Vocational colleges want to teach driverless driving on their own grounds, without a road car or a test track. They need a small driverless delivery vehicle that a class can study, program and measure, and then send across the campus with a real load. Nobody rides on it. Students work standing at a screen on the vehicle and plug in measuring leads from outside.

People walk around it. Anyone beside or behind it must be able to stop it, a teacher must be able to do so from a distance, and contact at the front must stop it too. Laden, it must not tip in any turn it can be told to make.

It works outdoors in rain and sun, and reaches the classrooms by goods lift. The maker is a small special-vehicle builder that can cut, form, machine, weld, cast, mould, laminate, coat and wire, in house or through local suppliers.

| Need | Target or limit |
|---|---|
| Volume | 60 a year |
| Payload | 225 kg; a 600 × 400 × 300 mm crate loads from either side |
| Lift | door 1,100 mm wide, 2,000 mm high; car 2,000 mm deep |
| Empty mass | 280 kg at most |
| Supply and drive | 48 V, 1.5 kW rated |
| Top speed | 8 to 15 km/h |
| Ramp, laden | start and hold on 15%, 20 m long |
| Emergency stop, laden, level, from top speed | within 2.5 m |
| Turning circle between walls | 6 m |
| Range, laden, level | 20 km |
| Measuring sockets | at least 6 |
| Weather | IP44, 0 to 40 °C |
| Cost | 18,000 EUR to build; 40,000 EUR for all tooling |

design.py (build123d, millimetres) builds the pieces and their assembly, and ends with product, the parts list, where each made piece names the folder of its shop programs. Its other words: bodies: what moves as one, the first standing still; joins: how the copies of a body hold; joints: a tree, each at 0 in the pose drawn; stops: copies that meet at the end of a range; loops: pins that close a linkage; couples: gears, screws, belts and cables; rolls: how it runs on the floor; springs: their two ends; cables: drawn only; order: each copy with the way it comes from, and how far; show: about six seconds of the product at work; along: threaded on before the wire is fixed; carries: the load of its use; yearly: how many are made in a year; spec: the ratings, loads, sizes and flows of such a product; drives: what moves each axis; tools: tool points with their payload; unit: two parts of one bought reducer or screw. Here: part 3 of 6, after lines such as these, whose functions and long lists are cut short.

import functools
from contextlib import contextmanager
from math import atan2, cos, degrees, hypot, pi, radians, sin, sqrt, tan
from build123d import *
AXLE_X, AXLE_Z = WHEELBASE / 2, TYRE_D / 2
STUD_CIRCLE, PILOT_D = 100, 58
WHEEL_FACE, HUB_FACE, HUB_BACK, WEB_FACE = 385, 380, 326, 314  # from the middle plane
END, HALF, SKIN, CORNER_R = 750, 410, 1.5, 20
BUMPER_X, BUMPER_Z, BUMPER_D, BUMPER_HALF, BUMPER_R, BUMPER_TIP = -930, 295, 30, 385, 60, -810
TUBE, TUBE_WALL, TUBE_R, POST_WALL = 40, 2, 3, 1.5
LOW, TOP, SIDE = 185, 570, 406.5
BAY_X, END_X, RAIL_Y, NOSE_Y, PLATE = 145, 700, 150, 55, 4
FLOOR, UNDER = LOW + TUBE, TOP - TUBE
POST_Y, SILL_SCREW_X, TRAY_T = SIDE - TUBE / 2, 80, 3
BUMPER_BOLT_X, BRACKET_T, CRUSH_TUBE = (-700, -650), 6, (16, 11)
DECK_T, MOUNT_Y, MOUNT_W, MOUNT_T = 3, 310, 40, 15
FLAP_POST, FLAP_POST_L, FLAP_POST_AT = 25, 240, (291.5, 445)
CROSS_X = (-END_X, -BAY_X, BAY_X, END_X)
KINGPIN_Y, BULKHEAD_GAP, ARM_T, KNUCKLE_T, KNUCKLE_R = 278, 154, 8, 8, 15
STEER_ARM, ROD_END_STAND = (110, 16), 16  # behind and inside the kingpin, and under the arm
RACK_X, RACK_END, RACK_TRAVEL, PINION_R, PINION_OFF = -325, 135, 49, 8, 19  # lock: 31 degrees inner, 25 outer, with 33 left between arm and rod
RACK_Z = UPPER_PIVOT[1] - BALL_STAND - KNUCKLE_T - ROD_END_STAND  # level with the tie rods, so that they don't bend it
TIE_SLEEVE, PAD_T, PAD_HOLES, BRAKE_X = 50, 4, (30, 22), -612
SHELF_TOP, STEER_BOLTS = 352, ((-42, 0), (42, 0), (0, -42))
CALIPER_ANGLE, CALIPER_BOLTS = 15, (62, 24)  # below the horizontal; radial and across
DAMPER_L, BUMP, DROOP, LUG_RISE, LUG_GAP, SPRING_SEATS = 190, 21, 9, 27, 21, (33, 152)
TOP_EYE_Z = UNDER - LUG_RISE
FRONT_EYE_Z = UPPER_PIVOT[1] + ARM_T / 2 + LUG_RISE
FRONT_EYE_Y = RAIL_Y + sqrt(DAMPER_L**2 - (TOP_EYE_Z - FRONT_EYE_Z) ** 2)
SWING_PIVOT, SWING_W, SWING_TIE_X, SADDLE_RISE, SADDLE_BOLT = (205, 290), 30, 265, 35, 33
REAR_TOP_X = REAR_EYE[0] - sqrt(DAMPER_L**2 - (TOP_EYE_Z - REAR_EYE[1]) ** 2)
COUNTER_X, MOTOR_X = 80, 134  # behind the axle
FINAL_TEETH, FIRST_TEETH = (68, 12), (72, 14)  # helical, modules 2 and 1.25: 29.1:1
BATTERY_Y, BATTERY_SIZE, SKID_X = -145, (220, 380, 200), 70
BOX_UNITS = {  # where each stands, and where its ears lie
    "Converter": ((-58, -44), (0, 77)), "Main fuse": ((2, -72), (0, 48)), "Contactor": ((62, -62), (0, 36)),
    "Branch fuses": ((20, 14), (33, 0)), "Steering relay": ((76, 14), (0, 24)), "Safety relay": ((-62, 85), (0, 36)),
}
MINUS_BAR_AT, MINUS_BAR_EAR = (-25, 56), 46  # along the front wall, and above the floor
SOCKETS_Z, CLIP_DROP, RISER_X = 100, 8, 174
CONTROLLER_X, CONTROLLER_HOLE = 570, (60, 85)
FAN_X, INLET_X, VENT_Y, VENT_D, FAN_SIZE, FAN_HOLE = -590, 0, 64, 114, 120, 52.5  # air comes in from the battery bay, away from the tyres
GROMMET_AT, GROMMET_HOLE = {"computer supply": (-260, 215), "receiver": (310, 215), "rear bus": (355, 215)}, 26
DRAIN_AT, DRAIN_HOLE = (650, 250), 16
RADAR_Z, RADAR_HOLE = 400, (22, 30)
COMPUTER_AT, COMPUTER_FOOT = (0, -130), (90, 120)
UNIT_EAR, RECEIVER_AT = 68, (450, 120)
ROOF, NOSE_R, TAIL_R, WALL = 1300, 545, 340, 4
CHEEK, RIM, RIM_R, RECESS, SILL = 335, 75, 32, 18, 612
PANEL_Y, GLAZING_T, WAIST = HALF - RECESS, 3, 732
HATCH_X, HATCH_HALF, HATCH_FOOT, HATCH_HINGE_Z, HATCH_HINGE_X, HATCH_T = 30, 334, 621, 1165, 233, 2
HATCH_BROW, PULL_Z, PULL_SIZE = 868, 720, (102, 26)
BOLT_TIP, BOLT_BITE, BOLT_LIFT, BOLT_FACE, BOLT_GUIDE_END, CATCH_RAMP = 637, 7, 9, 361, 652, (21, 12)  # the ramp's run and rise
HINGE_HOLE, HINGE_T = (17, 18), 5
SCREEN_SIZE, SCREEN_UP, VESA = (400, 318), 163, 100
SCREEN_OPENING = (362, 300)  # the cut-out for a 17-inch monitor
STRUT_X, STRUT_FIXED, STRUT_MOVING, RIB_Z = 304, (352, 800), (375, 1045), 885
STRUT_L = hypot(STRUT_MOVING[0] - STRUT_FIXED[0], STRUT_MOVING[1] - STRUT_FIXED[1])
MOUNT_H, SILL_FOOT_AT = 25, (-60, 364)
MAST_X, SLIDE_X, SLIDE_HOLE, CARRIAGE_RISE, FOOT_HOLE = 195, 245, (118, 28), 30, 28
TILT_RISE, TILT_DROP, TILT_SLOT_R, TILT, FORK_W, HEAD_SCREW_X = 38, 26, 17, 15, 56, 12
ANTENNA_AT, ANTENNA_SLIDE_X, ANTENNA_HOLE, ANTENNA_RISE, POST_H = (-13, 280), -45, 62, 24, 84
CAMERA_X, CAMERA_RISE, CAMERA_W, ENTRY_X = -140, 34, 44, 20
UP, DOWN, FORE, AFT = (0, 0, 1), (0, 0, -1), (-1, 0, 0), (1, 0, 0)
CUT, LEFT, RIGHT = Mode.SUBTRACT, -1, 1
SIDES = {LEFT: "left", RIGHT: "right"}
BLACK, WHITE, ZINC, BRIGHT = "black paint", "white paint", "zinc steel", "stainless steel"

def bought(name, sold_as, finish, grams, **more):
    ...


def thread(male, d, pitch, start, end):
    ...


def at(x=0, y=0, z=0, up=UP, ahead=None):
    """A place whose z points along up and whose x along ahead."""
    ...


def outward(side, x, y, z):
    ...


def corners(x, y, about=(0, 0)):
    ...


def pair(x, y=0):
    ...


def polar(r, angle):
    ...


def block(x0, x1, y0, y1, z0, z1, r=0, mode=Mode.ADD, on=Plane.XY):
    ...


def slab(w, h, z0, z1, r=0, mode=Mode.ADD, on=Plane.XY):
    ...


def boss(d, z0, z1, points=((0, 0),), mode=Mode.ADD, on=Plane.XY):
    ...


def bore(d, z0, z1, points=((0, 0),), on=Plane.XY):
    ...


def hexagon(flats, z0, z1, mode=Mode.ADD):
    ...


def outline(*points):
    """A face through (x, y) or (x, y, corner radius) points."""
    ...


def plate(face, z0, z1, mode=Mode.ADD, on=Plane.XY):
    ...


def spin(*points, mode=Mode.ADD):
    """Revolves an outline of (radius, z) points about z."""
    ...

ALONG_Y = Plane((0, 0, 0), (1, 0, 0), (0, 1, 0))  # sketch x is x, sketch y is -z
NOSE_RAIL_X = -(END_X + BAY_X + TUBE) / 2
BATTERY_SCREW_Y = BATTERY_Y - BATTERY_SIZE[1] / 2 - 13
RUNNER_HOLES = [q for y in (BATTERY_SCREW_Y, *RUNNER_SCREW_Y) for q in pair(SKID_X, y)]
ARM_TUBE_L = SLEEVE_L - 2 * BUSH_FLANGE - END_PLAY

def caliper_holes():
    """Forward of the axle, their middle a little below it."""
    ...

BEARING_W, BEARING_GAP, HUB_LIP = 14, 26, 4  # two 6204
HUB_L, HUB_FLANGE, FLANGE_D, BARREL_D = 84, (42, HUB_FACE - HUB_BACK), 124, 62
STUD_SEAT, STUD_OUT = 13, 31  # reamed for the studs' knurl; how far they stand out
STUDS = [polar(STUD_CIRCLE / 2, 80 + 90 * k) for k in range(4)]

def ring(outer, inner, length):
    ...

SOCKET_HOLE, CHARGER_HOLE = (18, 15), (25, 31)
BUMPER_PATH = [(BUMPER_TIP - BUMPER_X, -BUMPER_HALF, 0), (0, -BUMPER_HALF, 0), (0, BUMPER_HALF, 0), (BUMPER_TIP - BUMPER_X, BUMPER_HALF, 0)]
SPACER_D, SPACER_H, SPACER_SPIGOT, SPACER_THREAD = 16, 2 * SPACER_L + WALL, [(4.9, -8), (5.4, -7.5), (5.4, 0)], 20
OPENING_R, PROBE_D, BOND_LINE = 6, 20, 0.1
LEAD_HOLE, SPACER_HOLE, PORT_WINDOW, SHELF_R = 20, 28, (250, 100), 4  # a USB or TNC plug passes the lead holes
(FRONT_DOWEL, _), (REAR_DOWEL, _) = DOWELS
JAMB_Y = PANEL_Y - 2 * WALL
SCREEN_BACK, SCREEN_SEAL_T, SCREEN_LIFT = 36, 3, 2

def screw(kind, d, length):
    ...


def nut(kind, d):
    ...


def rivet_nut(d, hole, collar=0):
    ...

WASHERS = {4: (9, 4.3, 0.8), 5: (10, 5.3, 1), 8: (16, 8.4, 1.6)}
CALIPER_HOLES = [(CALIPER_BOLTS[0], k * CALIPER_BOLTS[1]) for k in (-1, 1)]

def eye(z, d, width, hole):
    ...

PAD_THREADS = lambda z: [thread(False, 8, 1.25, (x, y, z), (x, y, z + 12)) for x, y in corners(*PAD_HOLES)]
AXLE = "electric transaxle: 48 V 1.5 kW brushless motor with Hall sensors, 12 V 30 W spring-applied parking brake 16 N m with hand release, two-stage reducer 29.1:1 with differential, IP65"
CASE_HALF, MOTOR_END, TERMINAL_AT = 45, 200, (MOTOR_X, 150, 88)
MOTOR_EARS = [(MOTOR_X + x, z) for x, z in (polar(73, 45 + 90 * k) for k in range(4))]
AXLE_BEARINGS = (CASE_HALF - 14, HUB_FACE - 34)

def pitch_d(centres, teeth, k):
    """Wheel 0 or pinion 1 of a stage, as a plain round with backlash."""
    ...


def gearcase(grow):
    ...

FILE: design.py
@bought("Axle housing", AXLE, "black paint", 9000, material="steel", threads=[thread(False, 10, 1.5, (x, y, SADDLE_RISE), (x, y, SADDLE_RISE - 20)) for x, y in corners(SADDLE_BOLT, RAIL_Y)])
def make_axle_housing():
    tip = AXLE_BEARINGS[1] + BEARING_W
    with BuildPart() as p:
        plate(gearcase(0), -CASE_HALF, CASE_HALF, on=ALONG_Y)
        plate(gearcase(8), -7, 7, on=ALONG_Y)  # split line
        boss(130, CASE_HALF - 12, CASE_HALF, [(MOTOR_X, 0)], on=ALONG_Y)
        boss(22, CASE_HALF - 12, CASE_HALF, MOTOR_EARS, on=ALONG_Y)
        boss(50, -tip, tip, on=ALONG_Y)
        boss(14, 50, 84, [(50, -22)])  # breather
        boss(18, -86, -50, [(0, -24)])  # drain plug
        for side in SIDES:
            boss(76, side * CASE_HALF, side * (CASE_HALF + 20), on=ALONG_Y)
            boss(BARREL_D, side * (WEB_FACE - KNUCKLE_T), side * tip, on=ALONG_Y)
            plate(outline((0, -26), (-81, -22, 10), (-67, 53, 10), (0, 28)), side * (WEB_FACE - KNUCKLE_T), side * WEB_FACE, on=ALONG_Y)
            block(-SADDLE_BOLT - 12, SADDLE_BOLT + 12, side * RAIL_Y - 20, side * RAIL_Y + 20, SADDLE_RISE - 20, SADDLE_RISE)
            bore(42, side * (CASE_HALF + 2), side * (AXLE_BEARINGS[1] - 2), on=ALONG_Y)
            for y in AXLE_BEARINGS:
                bore(47, side * y, side * (y + BEARING_W), on=ALONG_Y)
        plate(gearcase(-4), 14 - CASE_HALF, CASE_HALF - 14, CUT, ALONG_Y)
        bore(30, -tip, tip, on=ALONG_Y)
        bore(17.05, 4 - CASE_HALF, CASE_HALF - 4, [(COUNTER_X, 0)], ALONG_Y)
        bore(17.05, 4 - CASE_HALF, CASE_HALF, [(MOTOR_X, 0)], ALONG_Y)
        for side in SIDES:
            bore(9, side * (WEB_FACE - KNUCKLE_T), side * WEB_FACE, [(-x, -z) for x, z in caliper_holes()], ALONG_Y)
        bore(10, SADDLE_RISE - 20, SADDLE_RISE, corners(SADDLE_BOLT, RAIL_Y))
    return p.part


bought("Axle bearing", AXLE, BRIGHT, 105, material="steel")(lambda: ring(47, 20.04, BEARING_W))


@bought("Half shaft", AXLE, "steel", 1900, material="steel", threads=[thread(True, 12, 1.5, (x, y, HUB_FACE), (x, y, HUB_FACE + STUD_OUT)) for x, y in STUDS])
def make_half_shaft():
    back, seat = HUB_BACK + HUB_FLANGE[0], AXLE_BEARINGS[1]
    with BuildPart() as p:
        spin((0, 3), (10, 3), (10, seat - 8), (14, seat - 8), (14, seat - 0.1), (10, seat - 0.1), (10, seat + BEARING_W + 0.1), (14, seat + BEARING_W + 0.1), (14, back), (FLANGE_D / 2, back), (FLANGE_D / 2, HUB_FACE), (PILOT_D / 2, HUB_FACE), (PILOT_D / 2, HUB_FACE + 16), (0, HUB_FACE + 16))
        boss(12, HUB_FACE, HUB_FACE + STUD_OUT, STUDS)
    return p.part


@bought("Differential", AXLE, "steel", 2000, material="steel")
def make_differential():
    with BuildPart() as p:
        boss(66, -30.8, 30.8, on=ALONG_Y)
        boss(pitch_d(COUNTER_X, FINAL_TEETH, 0), -30, -10, on=ALONG_Y)
        bore(20.04, -31, 31, on=ALONG_Y)
    return p.part


@bought("Countershaft", AXLE, "steel", 700, material="steel")
def make_countershaft():
    with BuildPart() as p:
        boss(17, 4.2 - CASE_HALF, CASE_HALF - 4.2, on=ALONG_Y)
        boss(pitch_d(COUNTER_X, FINAL_TEETH, 1), -30.8, -9, on=ALONG_Y)
        boss(pitch_d(MOTOR_X - COUNTER_X, FIRST_TEETH, 0), 14, 30.8, on=ALONG_Y)
    return p.part


@bought("Motor rotor", AXLE, "steel", 2200, material="steel")
def make_motor_rotor():
    with BuildPart() as p:
        boss(17, 4.2 - CASE_HALF, MOTOR_END + 30, on=ALONG_Y)
        boss(pitch_d(MOTOR_X - COUNTER_X, FIRST_TEETH, 1), 13, 30.8, on=ALONG_Y)
        boss(70, 70, MOTOR_END - 20, on=ALONG_Y)
        boss(80, MOTOR_END + 20, MOTOR_END + 26, on=ALONG_Y)  # brake disc
    return p.part


@bought("Motor stator", AXLE, "aluminium", 4400, material="aluminium A380")
def make_motor_stator():
    with BuildPart() as p:
        with BuildSketch() as fins:
            Circle(56)
            with PolarLocations(59, 28):
                Rectangle(12, 4)
        plate(fins.sketch, CASE_HALF + 20, MOTOR_END, on=ALONG_Y)
        boss(130, CASE_HALF, CASE_HALF + 20, on=ALONG_Y)
        boss(22, CASE_HALF, CASE_HALF + 12, [(x - MOTOR_X, z) for x, z in MOTOR_EARS], on=ALONG_Y)
        boss(13, CASE_HALF + 12, CASE_HALF + 20, [(x - MOTOR_X, z) for x, z in MOTOR_EARS], on=ALONG_Y)  # bolt heads
        block(-30, 30, TERMINAL_AT[1] - 35, TERMINAL_AT[1] + 35, 45, 66)
        bore(71, 62, MOTOR_END - 12, on=ALONG_Y)
        bore(17.05, CASE_HALF, MOTOR_END, on=ALONG_Y)
    return p.part


@bought("Parking brake", AXLE, "black paint", 1900, material="steel")
def make_parking_brake():
    with BuildPart() as p:
        spin((41, 0), (64, 0), (62, 56, 22), (0, 56), (0, 32), (41, 32))
    return p.part


@bought("Motor terminals", AXLE, "blue plastic", 120, material="PBT-GF30")
def make_motor_terminals():
    with BuildPart() as p:
        block(-30, 30, -35, 35, 66, TERMINAL_AT[2], 4)
    return p.part


# Chassis electrics: bought
BRAKE_SIZE, BRAKE_OUTLET_Z, BRAKE_BAR = (76, 130, 70), 50, 20
BRAKE_OUTLETS = {"left front": (LEFT, 22), "right front": (RIGHT, 22), "rear": (LEFT, -14)}  # the side that each is on, and how far along it
OUTLET_THREADS = [thread(False, 10, 1, *[(x, side * (BRAKE_SIZE[1] / 2 - deep), BRAKE_OUTLET_Z) for deep in (0, 11)]) for side, x in BRAKE_OUTLETS.values()]


@bought("Brake unit", "electro-hydraulic brake unit 12 V 150 W: motor, screw, tandem master cylinder, reservoir, pressure sensor, CAN, and a hard-wired input that builds up pressure over 0.3 s when it goes dead, IP65", "aluminium", 2800, material="aluminium A380", threads=PAD_THREADS(0) + OUTLET_THREADS)
def make_brake_unit():
    w, d, h = BRAKE_SIZE
    with BuildPart() as p:
        slab(w, d, 0, h, 6)
        boss(64, h, 165, [(0, -28)])
        block(-24, 24, 14, 62, h, 125, 10)
        boss(28, 125, 137, [(0, 38)])
        bore(8, 0, 14, corners(*PAD_HOLES))
        for side, x in BRAKE_OUTLETS.values():
            bore(10, -11, 0, on=Plane(outward(side, x, d / 2, BRAKE_OUTLET_Z)))
    return p.part


LIMITER_L = 30


@bought("Brake limiter", f"in-line brake pressure limiting valve M10 x 1, sealed at {BRAKE_BAR} bar, with free return", ZINC, 45, material="steel", threads=[thread(True, 10, 1, (0, 0, 0), (0, 0, -8))])
def make_brake_limiter():
    """Whatever the brake unit is told, no caliper gets more than this."""
    with BuildPart() as p:
        boss(10, -8, LIMITER_L)
        hexagon(17, 0, LIMITER_L - 6)
    return p.part


SKID_H, BATTERY_POLE, BATTERY_DATA = 12, (60, -150), (-90, -115)  # its plugs stand just inside the left door


@bought("Battery", "lithium iron phosphate battery 48 V 40 Ah in an IP65 steel case, with its own fuse, a 20 A fuse in its charge port, protection, thermistors, management system with CAN, and keyed push-lock plugs", "black paint", 20000, material="steel")
def make_battery():
    w, d, h = BATTERY_SIZE
    with BuildPart() as p:
        slab(w, d, SKID_H, SKID_H + h, 8)
        for x, _ in pair(SKID_X):
            block(x - 15, x + 15, -d / 2 - 25, d / 2 + 20, 0, SKID_H)
        bore(6.6, 0, SKID_H, pair(SKID_X, BATTERY_SCREW_Y - BATTERY_Y))
        block(-55, 55, -d / 2 - 30, -d / 2, 140, 152, 8)  # handle
        block(-45, 45, -d / 2 - 21, -d / 2, 140, 152, mode=CUT)
        boss(22, SKID_H + h, SKID_H + h + 14, pair(*BATTERY_POLE) + pair(20, BATTERY_POLE[1]) + [BATTERY_DATA])
    return p.part


CONTROLLER_POLES = [(-40, y) for y in (-60, -30, 0, 30, 60)]


@bought("Motor controller", "brushless motor controller 48 V, 70 A rated, 120 A peak, IP65, with sealing boots on its terminals, CAN, a 48 V key input that precharges its 3 mF link through 47 ohms, a hard-wired 12 V enable that locks its gate drivers, and its own speed limit locked at 3000 rpm", "grey paint", 1700, material="aluminium A380", threads=[thread(False, 6, 1, (x, y, 0), (x, y, -12)) for x, y in corners(*CONTROLLER_HOLE)])
def make_motor_controller():
    with BuildPart() as p:
        slab(140, 190, -12, 0, 6)
        slab(130, 156, -42, -12, 8)
        block(5, 55, -50, 50, -56, -42, 4)
        boss(16, -54, -42, CONTROLLER_POLES)
        bore(6, -12, 0, corners(*CONTROLLER_HOLE))
    return p.part


TERMINALS, SOCKET_H = {}, 6


def eared_unit(name, sold_as, finish, grams, material, size, sockets, ear=None, aerial=None, hole=None):
    """A bought case with two fixing ears, and a keyed socket or terminal on top for each lead."""
    (w, d, h), (x, y), hole = size, ear or BOX_UNITS[name][1], hole or (4.5 if ear else 5.5)
    TERMINALS[name] = {key: (*spot, h + SOCKET_H) for key, spot in sockets.items()}

    @bought(name, sold_as, finish, grams, material=material)
    def make_unit():
        with BuildPart() as p:
            slab(w, d, 0, h, 4)
            slab(2 * x + 14 if x else 20, 2 * y + 14 if y else 20, 0, 3, 4)
            bore(hole, 0, 3, [(-x, -y), (x, y)])
            boss(12, h, h + SOCKET_H, sockets.values())
            if aerial:
                boss(10, h, h + 110, [aerial])
        return p.part


eared_unit("Converter", "DC converter 48 V to 12 V 40 A with input and output fuses", "aluminium", 600, "aluminium A380", (74, 140, 32), {"plus": (12, -52), "minus": (12, -26), "12 V": (14, 26), "0 V": (26, -4), "48 V on": (14, 58)})
eared_unit("Main fuse", "fuse block 80 V with a 100 A bolt-down fuse and branch fuses of 25 and 3 A", "black plastic", 90, "PBT-GF30", (34, 76, 30), {"battery": (0, -28), "drive": (0, 28), "branch": (-8, 4), "key": (9, -10)})
eared_unit("Contactor", "DC contactor 48 V 150 A with a mirror contact, coil 12 V 0.5 A", "black plastic", 400, "PBT-GF30", (54, 54, 50), {"in": (0, -17), "out": (0, 17), "coil": (-18, 18), "mirror": (-18, -2)})
eared_unit("Branch fuses", "blade fuse block 32 V with fuses of 25, 15 and 7.5 A", "black plastic", 50, "PBT-GF30", (50, 34, 26), {"in": (-16, -9), "steering": (8, -9), "brake": (0, 8), "board": (17, 8)})
eared_unit("Minus bar", "insulated bus bar 100 A with four terminals", "black plastic", 60, "PBT-GF30", (72, 20, 12), {"steering": (-9, 0), "brake": (9, 0), "in": (-27, 0), "board": (27, 0)}, (MINUS_BAR_EAR, 0), hole=5.5)
eared_unit("Steering relay", "power relay 12 V 40 A, normally open, coil 0.15 A", "black plastic", 45, "PBT-GF30", (30, 34, 30), {"in": (0, -10), "out": (7, 3), "coil": (-7, 9)})
eared_unit("Safety relay", "two-channel safety relay 12 V with cross-fault detection, monitored reset with a feedback input, and three force-guided 6 A paths, one of them delayed by 1.5 s", "yellow plastic", 180, "PA6", (46, 58, 50), {"stop loop": (15, 22), "rear stop": (0, -10), "receiver": (-12, 12), "board": (15, -21), "feedback": (-14, -21), "enable": (15, 2)})
eared_unit("Navigation unit", "dual-antenna RTK satellite and inertial navigation unit 12 V 6 W", "red paint", 450, "aluminium 6061-T6", (116, 90, 38), {"power": (45, 30), "data": (42, -30), "left": (-45, -32), "right": (-45, 32)}, (UNIT_EAR, 0))
eared_unit("Router", "4G router with Ethernet switch and lidar port, 12 V 18 W", "black paint", 400, "steel", (116, 90, 30), {"power": (45, 22), "data": (22, -30), "lidar": (-40, 25)}, (UNIT_EAR, 0))
eared_unit("Probe controller", "eight-channel ultrasonic controller with two switch inputs and CAN, 12 V 3 W", "black plastic", 200, "ABS", (116, 90, 26), {"power": (12, 33), "data": (-30, -30), "front": (-45, 10), "rear": (45, -30)}, (UNIT_EAR, 0))
eared_unit("Computer supply", "DC converter 48 V to 24 V 15 A and 12 V 10 A with fused input and outputs", "aluminium", 600, "aluminium A380", (116, 74, 32), {"in": (-45, 0), "computer": (-6, -25), "router": (-45, 22), "navigation": (-45, -22), "probes": (12, -25), "fans": (-22, 26)}, (UNIT_EAR, 0))
eared_unit("Remote receiver", "safety receiver 12 V 2 W, IP65, of a hand-held radio remote, with CAN, two stop contacts and two hold-to-run contacts", "dark grey plastic", 300, "ABS", (80, 116, 34), {"contacts": (-24, 20), "bus in": (-10, 44), "bus out": (-24, -40)}, (0, UNIT_EAR), (24, -40))
JUNCTION_SIZE, JUNCTION_SOCKETS = (110, 40, 22), [(26 * (i - 1.5), 10 * j) for i in range(4) for j in (-1, 1)]


@bought("Junction box", "self-adhesive junction box with eight keyed sockets and one for a trunk lead", "black plastic", 70, material="ABS")
def make_junction_box():
    w, d, h = JUNCTION_SIZE
    with BuildPart() as p:
        slab(w, d, 0, h, 4)
        boss(12, h, h + SOCKET_H, JUNCTION_SOCKETS)
        boss(16, d / 2, d / 2 + SOCKET_H, [(0, h / 2)], on=Plane.XZ)
    return p.part


ISOLATOR_H = 15


@bought("Isolator", "rubber mount 20 x 15, M5 stud and M5 hole", "black rubber", 16, material="rubber NR", threads=[thread(True, 5, 0.8, (0, 0, 0), (0, 0, -10)), thread(False, 5, 0.8, (0, 0, ISOLATOR_H), (0, 0, 7))])
def make_isolator():
    with BuildPart() as p:
        spin((0, -10), (2.5, -10), (2.5, 0), (10, 0), (10, ISOLATOR_H), (2.5, ISOLATOR_H), (2.5, 7), (0, 7))
    return p.part


@bought("Shell mount", "rubber mount 30 x 25, M8 stud and M8 hole", "black rubber", 45, material="rubber NR", threads=[thread(False, 8, 1.25, (0, 0, 0), (0, 0, 12)), thread(True, 8, 1.25, (0, 0, MOUNT_H), (0, 0, MOUNT_H + 16))])
def make_shell_mount():
    with BuildPart() as p:
        spin((0, 12), (4, 12), (4, 0), (15, 0), (15, MOUNT_H), (4, MOUNT_H), (4, MOUNT_H + 16), (0, MOUNT_H + 16))
    return p.part


COMPUTER_SIZE = (240, 216, 90)
COMPUTER_SOCKETS = {  # the side that each is on, how far along it and how high
    "power": (90, 104, 76), "router": (90, -108, 66), "navigation": (90, -88, 58), "probes": (90, 80, 46), "bus": (0, 85, 46), "data ports": (0, 20, 46),
    "screen": (270, 70, 60), "keyboard": (270, 100, 40), "camera": (270, -60, 60), "camera trigger": (270, -90, 40),
}


def computer_socket(key):
    """A place on the case whose z points out of it."""
    way, along, z = COMPUTER_SOCKETS[key]
    x, y = (round(v) for v in polar(1, way))
    return at(x * COMPUTER_SIZE[0] / 2 + abs(y) * along, y * COMPUTER_SIZE[1] / 2 + abs(x) * along, z, (x, y, 0))


@bought("Computer", "rugged six-core computer with graphics card and CAN adapter, 24 V 200 W", "dark grey paint", 5000, material="aluminium 6063-T6")
def make_computer():
    w, d, h = COMPUTER_SIZE
    with BuildPart() as p:
        slab(220, 2 * COMPUTER_FOOT[1] + 24, 0, 3, 5)
        slab(w, d, 3, h, 4)
        with BuildSketch(Plane.XY.offset(h)), GridLocations(0, 12, 1, 17):
            Rectangle(230, 3)
        extrude(amount=22)
        bore(5.5, 0, 3, corners(*COMPUTER_FOOT))
        for key in COMPUTER_SOCKETS:
            boss(14, 0, SOCKET_H, on=Plane(computer_socket(key)))
    return p.part


@bought("Fan", "fan 120 x 25, 12 V 4 W, with finger guard", "black plastic", 160, material="PBT-GF30")
def make_fan():
    with BuildPart() as p:
        slab(FAN_SIZE, FAN_SIZE, 0, 25, 4)
        bore(VENT_D, 0, 23)
        with BuildSketch(Plane.XY.offset(23)), GridLocations(9, 0, 9, 1):
            Rectangle(6, 80)
        extrude(amount=2, mode=CUT)
        boss(42, 3, 23)
        with BuildSketch(Plane.XY.offset(8)), PolarLocations(36, 7):
            Rectangle(36, 12, rotation=15)
        extrude(amount=8)
        bore(4.5, 0, 25, corners(FAN_HOLE, FAN_HOLE))
    return p.part


FILTER_W, FILTER_H, FILTER_MAT, FILTER_BARB = FAN_SIZE + 4, 12, (96, 116, 10), (0.5, 4)  # the barb: how deep it grips, and how far under the deck


@bought("Air filter", "frame of a three-piece filter IP54 for a 120 fan, with seal and brass inserts", "black plastic", 40, material="ABS", threads=[thread(False, 4, 0.7, (x, y, 0), (x, y, 10)) for x, y in corners(FAN_HOLE, FAN_HOLE)])
def make_air_filter():
    """It stays on the deck; its pocket opens downward."""
    w, d, deep = FILTER_MAT
    with BuildPart() as p:
        slab(FILTER_W, FILTER_W, 0, FILTER_H, 5)
        slab(w, d, FILTER_H - deep, FILTER_H, mode=CUT)
        with BuildSketch(), GridLocations(w / 2, d / 2, 2, 2):
            Rectangle(w / 2 - 4, d / 2 - 4)
        extrude(amount=FILTER_H, mode=CUT)
        for k in (-1, 1):
            block(k * (FILTER_W / 2 - 1), k * FILTER_W / 2, -11, 11, 0, FILTER_BARB[1], mode=CUT)
        bore(4, 0, 10, corners(FAN_HOLE, FAN_HOLE))
    return p.part


@bought("Filter mat", "washable mat 96 x 116 x 10 of that filter", "light grey plastic", 5, material="foam")
def make_filter_mat():
    with BuildPart() as p:
        slab(*FILTER_MAT[:2], 0, FILTER_MAT[2])
    return p.part


@bought("Filter cover", "snap-on louvre cover of that filter", "black plastic", 30, material="ABS")
def make_filter_cover():
    """It is pulled off downward by its two tabs, without a tool: through the right door at the inlets, and from under the nose at the fans."""
    (grip, catch), arm, low = FILTER_BARB, FILTER_W / 2 + 0.1, FILTER_H + 4
    with BuildPart() as p:
        slab(FILTER_W, FILTER_W, FILTER_H, low, 5)
        with BuildSketch(Plane.XY.offset(FILTER_H)), GridLocations(9, 0, 10, 1):
            Rectangle(6, FILTER_MAT[1] - 8)
        extrude(amount=4, mode=CUT)
        for k in (-1, 1):
            hook = [(arm - 2, low), (arm - 2, FILTER_H), (arm, FILTER_H), (arm, catch + 0.3), (FILTER_W / 2 - grip, catch - 0.3), (arm, 1), (arm + 1.2, 1), (arm + 1.2, low - 2), (arm + 8, low - 2), (arm + 8, low)]
            plate(outline(*[(k * x, z) for x, z in hook][::k]), -10, 10, on=Plane.XZ)
    return p.part


@bought("Radar", "77 GHz radar with CAN and brass inserts, 12 V 7 W, IP67", "black plastic", 320, material="PBT-GF30", threads=[thread(False, 5, 0.8, (x, y, 0), (x, y, 10)) for x, y in corners(*RADAR_HOLE)])
def make_radar():
    with BuildPart() as p:
        slab(138, 92, 0, 31, 6)
        boss(16, -10, 0)
        bore(5, 0, 10, corners(*RADAR_HOLE))
    return p.part


def grommet(hole, sheet, passage):
    with BuildPart() as p:
        spin((passage / 2, -sheet - 1.5), (hole / 2 + 1, -sheet - 1.5), (hole / 2 + 1, -sheet), (hole / 2, -sheet), (hole / 2, 0), (hole / 2 + 3, 0), (hole / 2 + 3, 2), (passage / 2, 2))
    return p.part


bought("Deck grommet", "split sealing grommet IP54 for a 26 mm hole and a 7 mm cable", "black rubber", 6, material="rubber EPDM")(lambda: grommet(GROMMET_HOLE, DECK_T, 7))
bought("Roof grommet", "split sealing grommet IP54 for a 20 mm hole and a 4 mm cable", "black rubber", 4, material="rubber EPDM")(lambda: grommet(LEAD_HOLE, WALL, 4))
bought("Spacer grommet", "sealing grommet for a 28 mm hole and a 16 mm tube", "black rubber", 5, material="rubber EPDM")(lambda: grommet(SPACER_HOLE, WALL, SPACER_D - 2))


@bought("Deck drain", "push-in duckbill drain for a 16 mm hole", "black rubber", 3, material="rubber EPDM")
def make_deck_drain():
    r = DRAIN_HOLE / 2
    with BuildPart() as p:
        spin((r - 3, 0.8), (r + 1, 0.8), (r + 3, 0), (r, 0), (r, -DECK_T), (r + 1, -DECK_T), (r - 2, -DECK_T - 4), (1, -20), (0, -20), (0, -18), (r - 3, -DECK_T - 4))
    return p.part

CONNECTORS = {"Power": ("one pole 120 A", "orange plastic"), "Supply": ("two poles 30 A", "black plastic"), "Signal": ("eight poles 5 A", "grey plastic")}
SOCKET_IN, SOCKET_FLANGE, SOCKET_OUT, PLUG_END = 14, 4, 12, 40  # from the outer face of the box


def box_socket():
    with BuildPart() as p:
        spin((0, -SOCKET_IN), (6.5, -SOCKET_IN), (6.5, -8), (8, -8), (8, 0), (7, SOCKET_FLANGE), (7, SOCKET_OUT), (0, SOCKET_OUT))
        hexagon(19, 0, SOCKET_FLANGE)
    return p.part


def box_plug():
    with BuildPart() as p:
        spin((7, SOCKET_FLANGE), (10, SOCKET_FLANGE), (10, 18), (8.5, 18), (8.5, 30), (5.5, PLUG_END), (0, PLUG_END), (0, SOCKET_OUT + 1), (7, SOCKET_OUT + 1))
    return p.part


for kind, (rating, finish) in CONNECTORS.items():
    coupling = (14, 1, (0, 0, SOCKET_FLANGE), (0, 0, SOCKET_OUT))
    bought(f"{kind} socket", f"panel socket M16 x 1.5 with panel seal, {rating}, IP67, each keyed differently", finish, 12, material="PA6", threads=[thread(True, 16, 1.5, (0, 0, 0), (0, 0, -8)), thread(True, *coupling)])(box_socket)
    bought(f"{kind} plug", f"cable plug with cord grip and coupling ring, {rating}, IP67, each keyed differently", finish, 16, material="PA6", threads=[thread(False, *coupling)])(box_plug)


@bought("Cable clip", "self-adhesive cable clip with cord grip, for 5 to 8 mm", "black plastic", 2, material="PA6")
def make_cable_clip():
    with BuildPart() as p:
        slab(18, 18, 0, 2, 2)
        block(-4, 4, -6, 6, 2, CLIP_DROP)
        boss(12, -4, 4, [(0, CLIP_DROP)], on=Plane.YZ)
        bore(8, -4, 4, [(0, CLIP_DROP)], Plane.YZ)
    return p.part


@bought("Bumper edge", "pressure-sensitive safety edge with two normally closed circuits, bendable, 940 long, IP65", "black rubber", 440, material="rubber EPDM")
def make_bumper_edge():
    """It runs round both corners, to the width of the tyres."""
    (tip, y, _), *middle, _ = BUMPER_PATH
    with BuildPart() as p:
        with BuildLine() as path:
            FilletPolyline((tip - 10, y, 0), *middle, (tip - 10, -y, 0), radius=BUMPER_R)
        with BuildSketch(Plane((tip - 10, y, 0), x_dir=(0, 1, 0), z_dir=AFT)):
            add(outline((-32, -11, 10), (-8, -11), (-8, 11), (-32, 11, 10)))
            Circle(BUMPER_D / 2, mode=CUT)
        sweep(path=path.wire())
    return p.part


@bought("Bumper plug", "ribbed end plug for 30 x 2 tube", "black plastic", 5, material="LDPE")
def make_bumper_plug():
    r = BUMPER_D / 2
    with BuildPart() as p:
        spin((0, 4), (r, 4, 3), (r, 0), (r - 1.98, 0), (r - 1.98, -10), (r - 3, -12), (r - 4.5, -12), (r - 4.5, 1), (0, 1))
    return p.part


# Fittings on the outside, bought
HINGES = {
    "Hatch": "die-cast butt hinge 50 x 50, black",
    "Door": "die-cast friction torque hinge 50 x 50, black, 3 N m",
    "Flap": "die-cast friction torque hinge 50 x 50, black, 3.5 N m, with a stop at 90 degrees",
}


def hinge_leaf(way, knuckles):
    block(-25, 25, way * 5.4, way * 25, 0, HINGE_T, 2)
    for x0, x1 in knuckles:
        boss(2 * HINGE_T, x0, x1, [(0, HINGE_T)], on=Plane.YZ)
        block(x0, x1, 0, way * 8, 0, HINGE_T)
    with Locations(*[(x, way * HINGE_HOLE[1], HINGE_T) for x, _ in pair(HINGE_HOLE[0])]):
        CounterSinkHole(2.75, 5.6, counter_sink_angle=90)


def fixed_leaf():
    with BuildPart() as p:
        hinge_leaf(1, [(-25, -12.1), (12.1, 25)])
        boss(4, -13, 13, [(0, HINGE_T)], on=Plane.YZ)
    return p.part


def moving_leaf(heel):
    with BuildPart() as p:
        hinge_leaf(-1, [(-12, 12)])
        if heel:
            block(-12, 12, -2.5, 0, HINGE_T, HINGE_T + 8)  # it lands on the fixed leaf at 90 degrees
        bore(4.1, -13, 13, [(0, HINGE_T)], Plane.YZ)
    return p.part


for kind, sold_as in HINGES.items():
    bought(f"{kind} fixed leaf", sold_as, "black paint", 35, material="zinc")(fixed_leaf)
    bought(f"{kind} moving leaf", sold_as, "black paint", 30, material="zinc")(functools.partial(moving_leaf, kind == "Flap"))

LATCH, LEVER_Z, LEVER_R = "lift-and-turn panel latch with plate 36 x 90, and detents for its lever and its quarter turn", 6.8, 2.5


@bought("Latch plate", LATCH, "chrome", 70, material="zinc", threads=[thread(True, 19, 1, (0, 0, 0), (0, 0, -7))])
def make_latch_plate():
    with BuildPart() as p:
        block(-18, 18, -15, 75, 0, 4, 3)
        block(-13, 13, 30, 72, 1, 4, 4, CUT)  # for a fingertip
        boss(19, -7, 0)
        bore(12.1, -7, 4)
        bore(16.2, 1, 4)
    return p.part


@bought("Latch plug", LATCH, "chrome", 15, material="zinc", threads=[thread(False, 4, 0.7, (0, 0, -10), (0, 0, -2))])
def make_latch_plug():
    with BuildPart() as p:
        boss(16, 1.1, 4.2)
        boss(12, -8, 1.1)
        slab(7, 7, -10, -8)
        block(-3, 3, -3, LEVER_R, 4.2, LEVER_Z + LEVER_R)
        block(-9, 9, -7, -LEVER_R - 0.05, 4.2, LEVER_Z + 4)  # the lifted lever stands against it
        boss(3, -9, 9, [(0, LEVER_Z)], on=Plane.YZ)
        bore(4, -10, -2)
    return p.part


@bought("Latch lever", LATCH, "chrome", 30, material="zinc")
def make_latch_lever():
    """Lifted, it is the handle by which the latch is turned and the door pulled open."""
    low, high = LEVER_Z - LEVER_R, LEVER_Z + LEVER_R
    with BuildPart() as p:
        plate(outline((0, low), (42, low), (56, high), (56, high + 2), (42, high), (0, high)), -9, 9, on=Plane.YZ)
        boss(2 * LEVER_R, -9, 9, [(0, LEVER_Z)], on=Plane.YZ)
        block(-3.1, 3.1, -LEVER_R, 3.8, low, high, mode=CUT)
        bore(3.05, -9, 9, [(0, LEVER_Z)], Plane.YZ)
    return p.part


def latch_cam(grip, under, over):
    with BuildPart() as p:
        plate(outline((9, -8), (9, -10), (-under, -10), (-under, -grip - 2.1), (-41, -grip - 2.1), (-41, -grip - 0.1), (-over, -grip - 0.1), (-over, -8)), -9, 9, on=Plane.YZ)
        slab(7.1, 7.1, -10, -8, mode=CUT)
    return p.part


bought("Door cam", "cranked latch cam with lead-in, 41 long, grip 1.5", ZINC, 14, material="steel")(lambda: latch_cam(SKIN, 18, 16))
bought("Flap cam", "cranked latch cam with lead-in, 41 long, grip 30", ZINC, 20, material="steel")(lambda: latch_cam(END - END_X - TUBE / 2, 11, 13))


@bought("Hatch catch", "self-adhesive latch strike with a lead-in and a switch that reports the bolt, 12 V", "black plastic", 40, material="PA6-GF30")
def make_hatch_catch():
    """Its 30 degree ramp begins 3.5 below the path of the bolt's tip, and lifts the bolt at any friction up to 0.45"""
    top, deep, (run, rise) = BOLT_TIP + BOLT_BITE, JAMB_Y - BOLT_FACE, CATCH_RAMP
    with BuildPart() as p:
        plate(outline((SILL + 1, 0), (top - rise, 0), (top, run), (top, deep), (SILL + 1, deep)), -25, 25, on=Plane.YZ)
    return p.part


STOP = "emergency stop button 22 mm, IP67 in front and behind, two normally closed contacts"
MAIN_SWITCH = "latching main switch 22 mm, IP67, 48 V 5 A"
PANEL_22 = [thread(True, 22, 1.5, (0, 0, 0), (0, 0, -12))]


def switch_body(collar, high):
    with BuildPart() as p:
        spin((0, -42), (10, -42), (10, -12), (11, -12), (11, 0), (collar / 2, 0), (collar / 2, high, 2), (0, high))
    return p.part


def switch_head(d, low, high):
    with BuildPart() as p:
        spin((0, low), (8, low), (8, low + 4), (d / 2, low + 4), (d / 2, high - 2, 7), (0, high))
    return p.part


bought("Stop body", STOP, "yellow plastic", 45, material="PA6", threads=PANEL_22)(lambda: switch_body(36, 22))
bought("Stop head", STOP, "red plastic", 12, material="PC")(lambda: switch_head(40, 22, 46))
bought("Main switch", MAIN_SWITCH, "black plastic", 40, material="PA6", threads=PANEL_22)(lambda: switch_body(30, 10))
bought("Main switch head", MAIN_SWITCH, "red plastic", 10, material="PC")(lambda: switch_head(38, 10, 34))


def round_port(face_d, high, hollow):
    with BuildPart() as p:
        spin((0, -16), (6, -16), (6, 0), (face_d / 2, 0), (face_d / 2, high), (0, high))
        if hollow:
            bore(hollow, 1, high)
    return p.part


PANEL_12 = [thread(True, 12, 1, (0, 0, 0), (0, 0, -10))]
bought("Reset button", "metal push button 12 mm, IP67, 24 V 2 A", "chrome", 12, material="steel", threads=PANEL_12)(lambda: round_port(17, 4, 0))
bought("Status lamp", "metal signal lamp 12 mm, IP67, 12 V", "chrome", 10, material="steel", threads=PANEL_12)(lambda: round_port(15, 3, 0))
bought("Data port", "keyed panel socket 12 mm, 4 poles, with panel seal, IP67 when unplugged", "blackened steel", 10, material="zinc", threads=PANEL_12)(lambda: round_port(18, 5, 11))


def flanged_socket(holes, body_d, lid):
    with BuildPart() as p:
        slab(2 * holes[0] + 12, 2 * holes[1] + 12, 0, 3, 4)
        slab(*lid, 3, 11, 5)
        boss(body_d, -26, 0)
        bore(4.5, 0, 3, corners(*holes))
    return p.part


bought("Service socket", "keyed flange socket with cap, IP67, 7 poles, for service and CAN", "black plastic", 40, material="PA6")(lambda: flanged_socket(SOCKET_HOLE, 24, (26, 30)))
bought("Charging socket", "keyed charging inlet with lid, IP67, 60 V 15 A, with two pilot contacts that a plug opens", "grey plastic", 80, material="PA6")(lambda: flanged_socket(CHARGER_HOLE, 36, (56, 52)))
PROBE = "ultrasonic probe 40 kHz in a push-in rubber sleeve, for a 20 mm hole, IP67"


@bought("Probe sleeve", PROBE, "black rubber", 6, material="rubber EPDM")
def make_probe_sleeve():
    with BuildPart() as p:
        spin((7, -12), (PROBE_D / 2 - 0.6, -12), (PROBE_D / 2 + 1, -WALL - 1), (PROBE_D / 2 + 0.3, -WALL), (PROBE_D / 2 + 0.3, 0), (14, 0), (12, 3), (7, 3))
    return p.part


bought("Probe", PROBE, "aluminium", 12, material="aluminium 6061-T6")(lambda: Solid.make_cylinder(7, 25, Plane.XY.offset(-22)))


SLAM_LATCH = "self-adhesive slam latch with a recessed finger lift 96 x 21 and a sprung bolt, lifting force 10 N"
LIFT_BAR = (12, 16)  # above the middle of the pocket
BOLT_BACK = PANEL_Y - HATCH_T - BOLT_FACE + 0.3


@bought("Hatch pull", SLAM_LATCH, "black plastic", 110, material="PA6-GF30")
def make_hatch_pull():
    """Fingers go in behind its lip, raise the bolt's bar and pull."""
    w, h = PULL_SIZE
    top, foot = LIFT_BAR[1] + BOLT_LIFT, BOLT_GUIDE_END - PULL_Z
    with BuildPart() as p:
        block(-w / 2 - 8, w / 2 + 8, -40, top + 4, -BOLT_BACK - 11, 0, 4)
        block(-15, 15, foot, -40, -BOLT_BACK - 11, 3 - BOLT_BACK)  # it guides the bolt to 15 from its tip
        slab(w - 0.4, h - 0.4, 0, HATCH_T, 2)
        slab(w - 6, h - 5, -3, HATCH_T, 1, CUT)
        block(3 - w / 2, w / 2 - 3, 2.5 - h / 2, top, -26, -3, mode=CUT)
        block(-10.1, 10.1, foot, top, -BOLT_BACK - 8.1, 0.1 - BOLT_BACK, mode=CUT)
        block(-10.1, 10.1, LIFT_BAR[0], top, -BOLT_BACK, -26, mode=CUT)
    return p.part


@bought("Hatch bolt", SLAM_LATCH, ZINC, 130, material="zinc")
def make_hatch_bolt():
    tip, half = BOLT_TIP - PULL_Z, PULL_SIZE[0] / 2 - 3.2
    with BuildPart() as p:
        block(-half, half, *LIFT_BAR, -25.8, -3.2)
        block(-10, 10, *LIFT_BAR, -BOLT_BACK, -25.8)
        plate(outline((LIFT_BAR[1], -BOLT_BACK), (tip, -BOLT_BACK), (tip, -BOLT_BACK - 1), (tip + 7, -BOLT_BACK - 8), (LIFT_BAR[1], -BOLT_BACK - 8)), -10, 10, on=Plane.YZ)
    return p.part


STRUT = "gas strut 50 N, 379 extended, stroke 133, with eyes"
HATCH_AXIS_Y = PANEL_Y + GLAZING_T + HINGE_T
STRUT_STROKE = hypot(HATCH_AXIS_Y + HATCH_HINGE_Z - STRUT_MOVING[1] - STRUT_FIXED[0], HATCH_HINGE_Z + STRUT_MOVING[0] - HATCH_AXIS_Y - STRUT_FIXED[1]) - STRUT_L


@bought("Strut tube", STRUT, "black paint", 90, material="steel")
def make_strut_tube():
    with BuildPart() as p:
        spin((0, 6), (4, 6), (4, 14), (7.5, 14), (7.5, 205), (3.03, 205), (3.03, 198), (5.5, 198), (5.5, 20), (0, 20))
        eye(0, 15, 15, 8.1)
    return p.part


@bought("Strut rod", STRUT, "chrome", 50, material="steel")
def make_strut_rod():
    piston = 198 - STRUT_STROKE
    with BuildPart() as p:
        spin((0, piston - 8), (5.45, piston - 8), (5.45, piston), (3, piston), (3, STRUT_L - 6), (0, STRUT_L - 6))
        eye(STRUT_L, 15, 15, 8.1)
    return p.part


MONITOR = "17-inch panel monitor, picture 338 x 270, front IP65, for a cut-out of 362 x 300, 12 V 25 W, VESA 100"


@bought("Screen case", MONITOR, "black paint", 2600, material="steel", threads=[thread(False, 4, 0.7, (x, y, -SCREEN_BACK), (x, y, 8 - SCREEN_BACK)) for x, y in corners(VESA / 2, VESA / 2)])
def make_screen_case():
    w, h = SCREEN_SIZE
    with BuildPart() as p:
        slab(w, h, 0, 4, 3)
        slab(SCREEN_OPENING[0] - 2, SCREEN_OPENING[1] - 2, -SCREEN_BACK, 0, 3)
        slab(w - 18, h - 22, 1.5, 4, mode=CUT)
        bore(4, -SCREEN_BACK, 8 - SCREEN_BACK, corners(VESA / 2, VESA / 2))
    return p.part


@bought("Screen gasket", MONITOR, "black rubber", 15, material="rubber EPDM")
def make_screen_gasket():
    w, h = SCREEN_SIZE
    with BuildPart() as p:
        slab(w - 18, h - 22, 1.5, 2.5)
        slab(w - 34, h - 38, 1.5, 2.5, mode=CUT)
    return p.part


@bought("Screen glass", MONITOR, "#7d828c plastic", 500, material="glass")
def make_screen_glass():
    with BuildPart() as p:
        slab(SCREEN_SIZE[0] - 21, SCREEN_SIZE[1] - 25, 2.5, 4)
    return p.part


@bought("Keyboard", "sealed USB keyboard with touchpad, 370 x 125, IP65, on adhesive pads", "dark grey plastic", 450, material="ABS")
def make_keyboard():
    with BuildPart() as p:
        slab(125, 370, 0, 10, 6)
        with BuildSketch(Plane((0, -42, 10), AFT, UP)), GridLocations(19, 19, 6, 14):
            Rectangle(16, 16)
        extrude(amount=3)
        block(-30, 30, 100, 175, 9, 10, 3, CUT)  # touchpad
    return p.part


LIDAR = "16-line lidar 109 x 81 with its own scan motor and encoder, 12 V 12 W, Ethernet, IP67"
LIDAR_PLUG = 215  # the way its lead leaves


@bought("Lidar base", LIDAR, "#e4e6e8 paint", 380, material="aluminium 6061-T6", threads=[thread(False, 5, 0.8, (x, 0, 0), (x, 0, 10)) for x, _ in pair(HEAD_SCREW_X)])
def make_lidar_base():
    with BuildPart() as p:
        spin((0, 0), (54.5, 0, 3), (54.5, 22), (6.03, 22), (6.03, 12), (0, 12))
        boss(15, 50, 68, [(0, 10)], on=Plane.YZ.rotated((0, 0, LIDAR_PLUG)))
        bore(5, 0, 10, pair(HEAD_SCREW_X))
    return p.part


@bought("Lidar window", LIDAR, "#0d2c38 plastic", 50, material="PC")
def make_lidar_window():
    with BuildPart() as p:
        boss(107, 22, 66)
        bore(101, 22, 66)
    return p.part


@bought("Lidar cap", LIDAR, "#e4e6e8 paint", 140, material="aluminium 6061-T6")
def make_lidar_cap():
    with BuildPart() as p:
        spin((0, 66), (54.5, 66), (54.5, 82, 9), (0, 83))
    return p.part


@bought("Lidar rotor", LIDAR, "black plastic", 300, material="aluminium 6061-T6")
def make_lidar_rotor():
    with BuildPart() as p:
        boss(12, 12.1, 24)
        boss(90, 24, 65.8)
        bore(26, 36, 46, pair(16, 45), Plane.YZ)
    return p.part


SLIDE = "hand slide 280 long with lead screw Tr8 x 2 and lock knob"
SLIDE_HALF, SLIDE_END, SLIDE_AXIS_Z, CARRIAGE_HALF = 140, 12, 18, 48
SLIDE_RODS = pair(16, SLIDE_AXIS_Z)


@bought("Slide base", SLIDE, "#e4e6e8 paint", 650, material="aluminium 6061-T6")
def make_slide_base():
    with BuildPart() as p:
        slab(2 * SLIDE_HALF, 76, 0, 6)
        for k in (-1, 1):
            block(k * SLIDE_HALF, k * (SLIDE_HALF - SLIDE_END), -38, 38, 6, 25)
        boss(8, -SLIDE_HALF, SLIDE_HALF, SLIDE_RODS, on=Plane.YZ)
        bore(8.05, -SLIDE_HALF, SLIDE_HALF, [(0, SLIDE_AXIS_Z)], Plane.YZ)
        bore(5.5, 0, 6, corners(*SLIDE_HOLE))
    return p.part


@bought("Slide screw", SLIDE, "black plastic", 120, material="steel")
def make_slide_screw():
    with BuildPart() as p:
        boss(8, -SLIDE_HALF - 1, SLIDE_HALF + 4, on=Plane.YZ)
        boss(12, -SLIDE_HALF - 3, -SLIDE_HALF - 0.1, on=Plane.YZ)
        boss(24, SLIDE_HALF + 0.1, SLIDE_HALF + 18, on=Plane.YZ)
    return p.part


@bought("Slide carriage", SLIDE, "#e4e6e8 paint", 330, material="aluminium 6061-T6", threads=[thread(False, 5, 0.8, (x, y, CARRIAGE_RISE), (x, y, CARRIAGE_RISE - 12)) for x, y in corners(FOOT_HOLE, FOOT_HOLE)])
def make_slide_carriage():
    with BuildPart() as p:
        slab(2 * CARRIAGE_HALF, 76, 10, CARRIAGE_RISE)
        bore(8.05, -CARRIAGE_HALF, CARRIAGE_HALF, [*SLIDE_RODS, (0, SLIDE_AXIS_Z)], Plane.YZ)
        bore(5, CARRIAGE_RISE - 12, CARRIAGE_RISE, corners(FOOT_HOLE, FOOT_HOLE))
    return p.part


def lobed_knob(d, z0, z1):
    with BuildSketch(Plane.XY.offset(z0)) as s:
        Circle(d / 2)
        with PolarLocations(d * 0.62, 6):
            Circle(d / 5, mode=CUT)
    extrude(s.sketch, z1 - z0)


def lock_knob(d):
    with BuildPart() as p:
        boss(10, 0, 6)
        lobed_knob(d, 6, 16)
    return p.part


bought("Slide lock", SLIDE, "black plastic", 15, material="PA6")(lambda: lock_knob(22))


@bought("Mast knob", "star knob 30 with M6 x 12 screw", "black plastic", 18, material="PA6", threads=[thread(True, 6, 1, (0, 0, 0), (0, 0, 12))])
def make_mast_knob():
    with BuildPart() as p:
        boss(6, 0, 12)
        boss(12, 12, 18)
        lobed_knob(30, 18, 28)
    return p.part


ANTENNA_SLIDE = "dovetail rail 144 long with clamping saddle, M8"
SADDLE_X = ANTENNA_AT[0] - ANTENNA_SLIDE_X


@bought("Antenna rail", ANTENNA_SLIDE, "aluminium", 220, material="aluminium 6061-T6", threads=[thread(False, 8, 1.25, (SADDLE_X, 0, ANTENNA_RISE), (SADDLE_X, 0, ANTENNA_RISE - 16))])
def make_antenna_rail():
    with BuildPart() as p:
        slab(2 * ANTENNA_HOLE + 20, 44, 0, 8)
        block(-ANTENNA_HOLE + 10, ANTENNA_HOLE - 10, -15, 15, 8, 16)
        block(SADDLE_X - 20, SADDLE_X + 20, -25, 25, 6, ANTENNA_RISE)
        bore(5.5, 0, 8, pair(ANTENNA_HOLE))
        bore(8, ANTENNA_RISE - 16, ANTENNA_RISE, [(SADDLE_X, 0)])
    return p.part


bought("Antenna lock", ANTENNA_SLIDE, "black plastic", 8, material="PA6")(lambda: lock_knob(22))
ANTENNA_PLUG = 34


@bought("Antenna", "multi-band satellite survey antenna 150 mm, 5/8-11 thread, TNC, IP67", "white plastic", 380, material="ASA", threads=[thread(False, 15.88, 2.309, (0, 0, 0), (0, 0, 18))])
def make_antenna():
    with BuildPart() as p:
        spin((0, 0), (38, 0, 5), (48, 15), (75, 22, 5), (74, 42, 10), (40, 58, 90), (0, 60))
        boss(12, -10, 2, [(ANTENNA_PLUG - 6, 0)])
        bore(15.88, 0, 18)
    return p.part


CAMERA = "1920 x 1080 USB camera 5 V 2 W with lens, lens and plugs sealed to IP65"
C_MOUNT = (25.4, 0.794, (-35, 0, 0), (-31, 0, 0))  # 1"-32 C-mount


@bought("Camera", CAMERA, "black paint", 180, material="aluminium 6061-T6", threads=[thread(False, 4, 0.7, (0, side * 22, 0), (0, side * 14, 0)) for side in SIDES] + [thread(False, *C_MOUNT)])
def make_camera():
    with BuildPart() as p:
        slab(CAMERA_W, 42, -35, 48, 4, on=Plane.YZ)
        bore(C_MOUNT[0], -35, -29, on=Plane.YZ)
        for side in SIDES:
            bore(4, side * 14, side * 22, on=ALONG_Y)
    return p.part


@bought("Camera lens", CAMERA, "aluminium", 60, material="aluminium 6061-T6", threads=[thread(True, *C_MOUNT)])
def make_camera_lens():
    with BuildPart() as p:
        boss(C_MOUNT[0], -35, -31, on=Plane.YZ)
        boss(30, -52, -35, on=Plane.YZ)
        boss(40, -66, -52, on=Plane.YZ)
        bore(32, -66, -62, on=Plane.YZ)
    return p.part


ENTRY, ENTRY_SIZE, ENTRY_WALL, ENTRY_HOLE, ENTRY_RISE = "self-adhesive roof cable entry with three split seals for 4 to 6 mm", (60, 50, 32), 4, 18, 16
ENTRY_SEATS = [outward(LEFT, x, ENTRY_SIZE[1] / 2, ENTRY_RISE) for x in (-13, 13)] + [at(-ENTRY_SIZE[0] / 2, 6, ENTRY_RISE, FORE)]


@bought("Cable entry", ENTRY, "white plastic", 40, material="ASA")
def make_cable_entry():
    w, d, h = ENTRY_SIZE
    with BuildPart() as p:
        slab(w, d, 0, h, 3)
        slab(w - 2 * ENTRY_WALL, d - 2 * ENTRY_WALL, 0, h - 3, 1, CUT)
        for seat in ENTRY_SEATS:
            bore(ENTRY_HOLE, -ENTRY_WALL, 0, on=Plane(seat))
    return p.part


bought("Entry seal", ENTRY, "black rubber", 3, material="rubber EPDM")(lambda: grommet(ENTRY_HOLE, ENTRY_WALL, 6))


# Where each copy stands, in the order of assembly
PLACES, BODIES, JOINS, STEPS = {}, {"frame": []}, [], [[]]
JOINTS, LOOPS, STOPS, SPRINGS = [], [], [], []


def copy_of(name, place, body):
    PLACES.setdefault(name, []).append(place)
    BODIES.setdefault(body, []).append(f"{name}-{len(PLACES[name])}")
    return BODIES[body][-1]


def step(names, way, travel):
    STEPS[-1].append({"put": names, "path": way} if isinstance(way, list) else {"put": names, "from": list(way), "travel": travel})


def axis_of(place):
    return tuple(round(v, 4) + 0.0 for v in Plane(place).z_dir)


def put(name, places, body="frame", way=None, travel=40, to=None, by=None):
    """Copies that come in along way, or else along their own z. Each is joined to all of to."""
    places, ways = places if isinstance(places, list) else [places], {}
    names = [copy_of(name, place, body) for place in places]
    for copy, place in zip(names, places):
        ways.setdefault(None if way else axis_of(place), []).append(copy)
    for along, group in ways.items():
        step(group, way or along, travel)
    JOINS.extend([copy, other, by] for copy in names for other in to or [])
    return names


def put_unit(parts, way=None, travel=40):
    """The parts of one bought unit, as (piece, place, body), in one step."""
    names = [copy_of(*part) for part in parts]
    step(list(names), way or axis_of(parts[0][1]), travel)
    return names


@contextmanager
def aside(name, way, travel=0):
    """What is put inside is built as a group, which then comes in along way."""
    STEPS.append([])
    yield
    steps = STEPS.pop()
    STEPS[-1].append({"group": name, "steps": steps})
    step(["@" + name], way, travel)


def fasten(kind, d, length, on, points, z=0, body="frame", grip=None, washer=False, way=None):
    """Screws whose heads bear at height z of the place on; with a grip, a lock nut on each. Those without one go in with threadlocker."""
    names = put(screw(kind, d, length), [on * Pos(x, y, z) for x, y in points], body, way, length + 5)
    if washer:
        put(f"Washer M{d}", [on * Pos(x, y, z - grip) * FLIP for x, y in points], body, travel=length - grip + 5)
        grip += WASHERS[d][2]
    if grip:
        put(nut("Lock nut", d), [on * Pos(x, y, z - grip) * FLIP for x, y in points], body, travel=length - grip + 5)
    return names


def hinge(name, on, moves, point, axis, **more):
    JOINTS.append({"name": name, "type": "hinge", "on": on, "moves": moves, "at": list(point), "axis": list(axis), **more})


def slide(name, on, moves, point, axis, **more):
    JOINTS.append({"name": name, "type": "slide", "on": on, "moves": moves, "at": list(point), "axis": list(axis), **more})


FLIP, ORIGIN, ACROSS = Rot(180, 0, 0), Location(), (0, 1, 0)
crosswise = lambda x, z: at(x, 0, z, UP, ACROSS)
upright = lambda x, y: at(x, y, (FLOOR + UNDER) / 2, AFT if x < 0 else FORE, UP)
aft_face = lambda x, y=0, z=0: at(x, y, z, AFT, ACROSS)
fore_face = lambda x, y=0, z=0: at(x, y, z, FORE, (0, -1, 0))
LOW_MID, TOP_MID = LOW + TUBE / 2, TOP - TUBE / 2

# The frame: MIG fillet welds in a jig
floor_tubes = put("Floor tube", crosswise(-BAY_X, LOW_MID))
sills = put("Sill", [at(0, side * POST_Y, LOW_MID) for side in SIDES], way=AFT, to=floor_tubes, by="weld")
floor_tubes += put("Floor tube", crosswise(BAY_X, LOW_MID), way=AFT, to=sills, by="weld")
bay_floor = put("Bay floor", at(z=FLOOR), to=floor_tubes, by="weld")
put(nut("Clinch nut", 6), [at(x, y, FLOOR, DOWN) for x, y in RUNNER_HOLES], to=bay_floor, by="press")
put("Battery clip", at(0, BATTERY_Y + BATTERY_SIZE[1] / 2 + 26.2, FLOOR + TRAY_T), to=bay_floor, by="weld")
front_posts = put("Post", [upright(-BAY_X, side * POST_Y) for side in SIDES], way=UP, to=floor_tubes[:1], by="weld")
rear_posts = put("Post", [upright(BAY_X, side * y) for y in (POST_Y, RAIL_Y) for side in SIDES], way=UP, to=floor_tubes[1:], by="weld")
for side, post in zip(SIDES, rear_posts[2:]):
    put("Swing lug", [at(SWING_PIVOT[0], side * RAIL_Y + k * (TUBE + PLATE) / 2 + PLATE / 2, SWING_PIVOT[1], (0, -1, 0)) for k in (-1, 1)], way=AFT, travel=60, to=[post], by="weld")
nose_rails = put("Nose rail", [at(NOSE_RAIL_X, side * NOSE_Y, LOW_MID) for side in SIDES], way=FORE, to=floor_tubes[:1], by="weld")
for side, rail in zip(SIDES, nose_rails):
    put("Crush tube", [outward(side, x, NOSE_Y, LOW_MID) for x in BUMPER_BOLT_X], travel=50, to=[rail], by="weld")
put("Unit pad", at(RACK_X, 0, FLOOR), to=nose_rails, by="weld")
bulkheads = put("Bulkhead", aft_face(BULKHEAD_GAP / 2 - AXLE_X), way=FORE, travel=400, to=nose_rails, by="weld")
with aside("steering shelf", AFT, 40):
    shelf = put("Steering shelf", at(RACK_X + PINION_OFF, 0, SHELF_TOP, DOWN))
    put(nut("Clinch nut", 6), [at(RACK_X + PINION_OFF + x, y, SHELF_TOP - PLATE, DOWN) for x, y in STEER_BOLTS], to=shelf, by="press")
JOINS.append([*shelf, *bulkheads, "weld"])
webs = [put("Pivot web", outward(side, -AXLE_X, NOSE_Y + TUBE / 2, LOW_MID), to=[rail, *bulkheads], by="weld")[0] for side, rail in zip(SIDES, nose_rails)]
bulkheads += put("Bulkhead", aft_face(-BULKHEAD_GAP / 2 - PLATE - AXLE_X), way=FORE, travel=250, to=nose_rails + webs, by="weld")
put("Unit pad", at(BRAKE_X, 0, FLOOR), to=nose_rails, by="weld")
nose_posts = [put("Post", upright(-END_X, side * NOSE_Y), way=UP, to=[rail], by="weld")[0] for side, rail in zip(SIDES, nose_rails)]
put("Radar plate", fore_face(-END_X - TUBE / 2, 0, RADAR_Z), to=nose_posts, by="weld")
cross = [put("Cross tube", crosswise(x, TOP_MID), to=posts, by="weld")[0] for x, posts in zip(CROSS_X, (nose_posts, front_posts, rear_posts))]
put("Short rail", [at(0, side * RAIL_Y, TOP_MID) for side in SIDES], travel=50, to=cross[1:], by="weld")
front_rails = put("Long rail", [at(-(END_X + BAY_X) / 2, side * RAIL_Y, TOP_MID) for side in SIDES], travel=50, to=cross[:2] + bulkheads, by="weld")
rear_rails = put("Long rail", [at((END_X + BAY_X) / 2, side * RAIL_Y, TOP_MID) for side in SIDES], way=AFT, to=cross[2:], by="weld")
cross += put("Cross tube", crosswise(END_X, TOP_MID), way=AFT, to=rear_rails, by="weld")
flap_posts = put("Flap post", [at(END_X + (TUBE + FLAP_POST) / 2, side * FLAP_POST_AT[0], FLAP_POST_AT[1], AFT, UP) for side in SIDES], to=cross[3:], by="weld")


def lugs(eye_place, body, way, to):
    """Two lugs astride a damper's eye; the place's z is the bolt and its -y the foot."""
    return put("Damper lug", [eye_place * Pos(0, 0, z) for z in (LUG_GAP / 2, -LUG_GAP / 2 - PLATE)], body, way, to=to, by="weld")


for side, front, rear in zip(SIDES, front_rails, rear_rails):
    lugs(at(-AXLE_X, side * RAIL_Y, TOP_EYE_Z, AFT, (0, -1, 0)), "frame", DOWN, [front])
    lugs(at(REAR_TOP_X, side * RAIL_Y, TOP_EYE_Z, ACROSS), "frame", DOWN, [rear])
for x, tube in zip(CROSS_X, cross):
    put("Deck boss", [at(x, side * MOUNT_Y, TOP) for side in SIDES], travel=50, to=[tube], by="weld")
for side, sill in zip(SIDES, sills):
    put(rivet_nut(6, 9), [at(x, side * POST_Y, LOW, DOWN) for x, _ in pair(SILL_SCREW_X)], to=[sill], by="crimp")


def brake(side, x, carrier, wheel_body, spun):
    """Disc and caliper; the caliper sits ahead of the axle."""
    put("Brake disc", outward(side, x, HUB_FACE, AXLE_Z) * spun, wheel_body, travel=70)
    radial = (-cos(radians(CALIPER_ANGLE)), 0, -sin(radians(CALIPER_ANGLE)))
    seat = at(x, side * WEB_FACE, AXLE_Z, (0, side, 0), radial)
    put("Caliper", seat, carrier, radial, 70)
    fasten("Hex bolt", 8, 20, seat * FLIP, CALIPER_HOLES, KNUCKLE_T, carrier)


def wishbone(side, level, pivot, body):
    y, z = pivot
    arm = put(f"{level} wishbone", at(-AXLE_X, side * y, z, UP, (side, 0, 0)), body)
    centre = aft_face(-AXLE_X, side * y, z)
    tube = put("Arm tube", centre, body, (0, -side, 0), to=arm, by="weld")
    if level == "Upper":
        lugs(aft_face(-AXLE_X, side * FRONT_EYE_Y, FRONT_EYE_Z), body, UP, arm)
    put("Pivot bush", [centre * turn * Pos(0, 0, ARM_TUBE_L / 2) for turn in (ORIGIN, FLIP)], body, to=tube, by="press")
    put("Front pivot sleeve", centre, travel=ARM_TUBE_L + 10)


# Rack and tie rods; the knuckles are lowered onto their studs
rack, pinion = at(RACK_X, 0, RACK_Z), at(RACK_X + PINION_OFF, 0, RACK_Z)
TIE_ENDS = {side: (Vector(RACK_X, side * RACK_END, RACK_Z), Vector(STEER_ARM[0] - AXLE_X, side * (KINGPIN_Y - STEER_ARM[1]), RACK_Z)) for side in SIDES}
TIE_WAY = {side: tuple((outer - inner).normalized()) for side, (inner, outer) in TIE_ENDS.items()}
with aside("steering gear", [[100, 0, 0], [0, -800, 0]]):
    put_unit([("Rack housing", rack, "frame"), ("Rack bar", rack, "rack"), ("Rack pinion", pinion, "pinion"),
              *[("Rack boot", at(RACK_X, 0, RACK_Z, (0, side, 0)), "frame") for side in SIDES],
              *[("Inner joint stud", at(*TIE_ENDS[side][0], TIE_WAY[side], UP), f"{hand} tie rod") for side, hand in SIDES.items()]])
    for side, hand in SIDES.items():
        (inner, outer), along, body = TIE_ENDS[side], TIE_WAY[side], f"{hand} tie rod"
        middle, end = at(*(inner + outer) / 2, along, UP), at(*outer, UP, tuple(-Vector(along)))
        put(nut("Thin nut", 12), middle * FLIP * Pos(0, 0, TIE_SLEEVE / 2), body, along)
        put("Tie rod", middle, body)
        put(nut("Thin nut", 12), middle * Pos(0, 0, TIE_SLEEVE / 2), body)
        put_unit([("Rod end housing", end, body), ("Rod end stud", end, f"{hand} knuckle")], along)
fasten("Cap screw", 8, 16, at(RACK_X, 0, FLOOR, DOWN), corners(*PAD_HOLES))
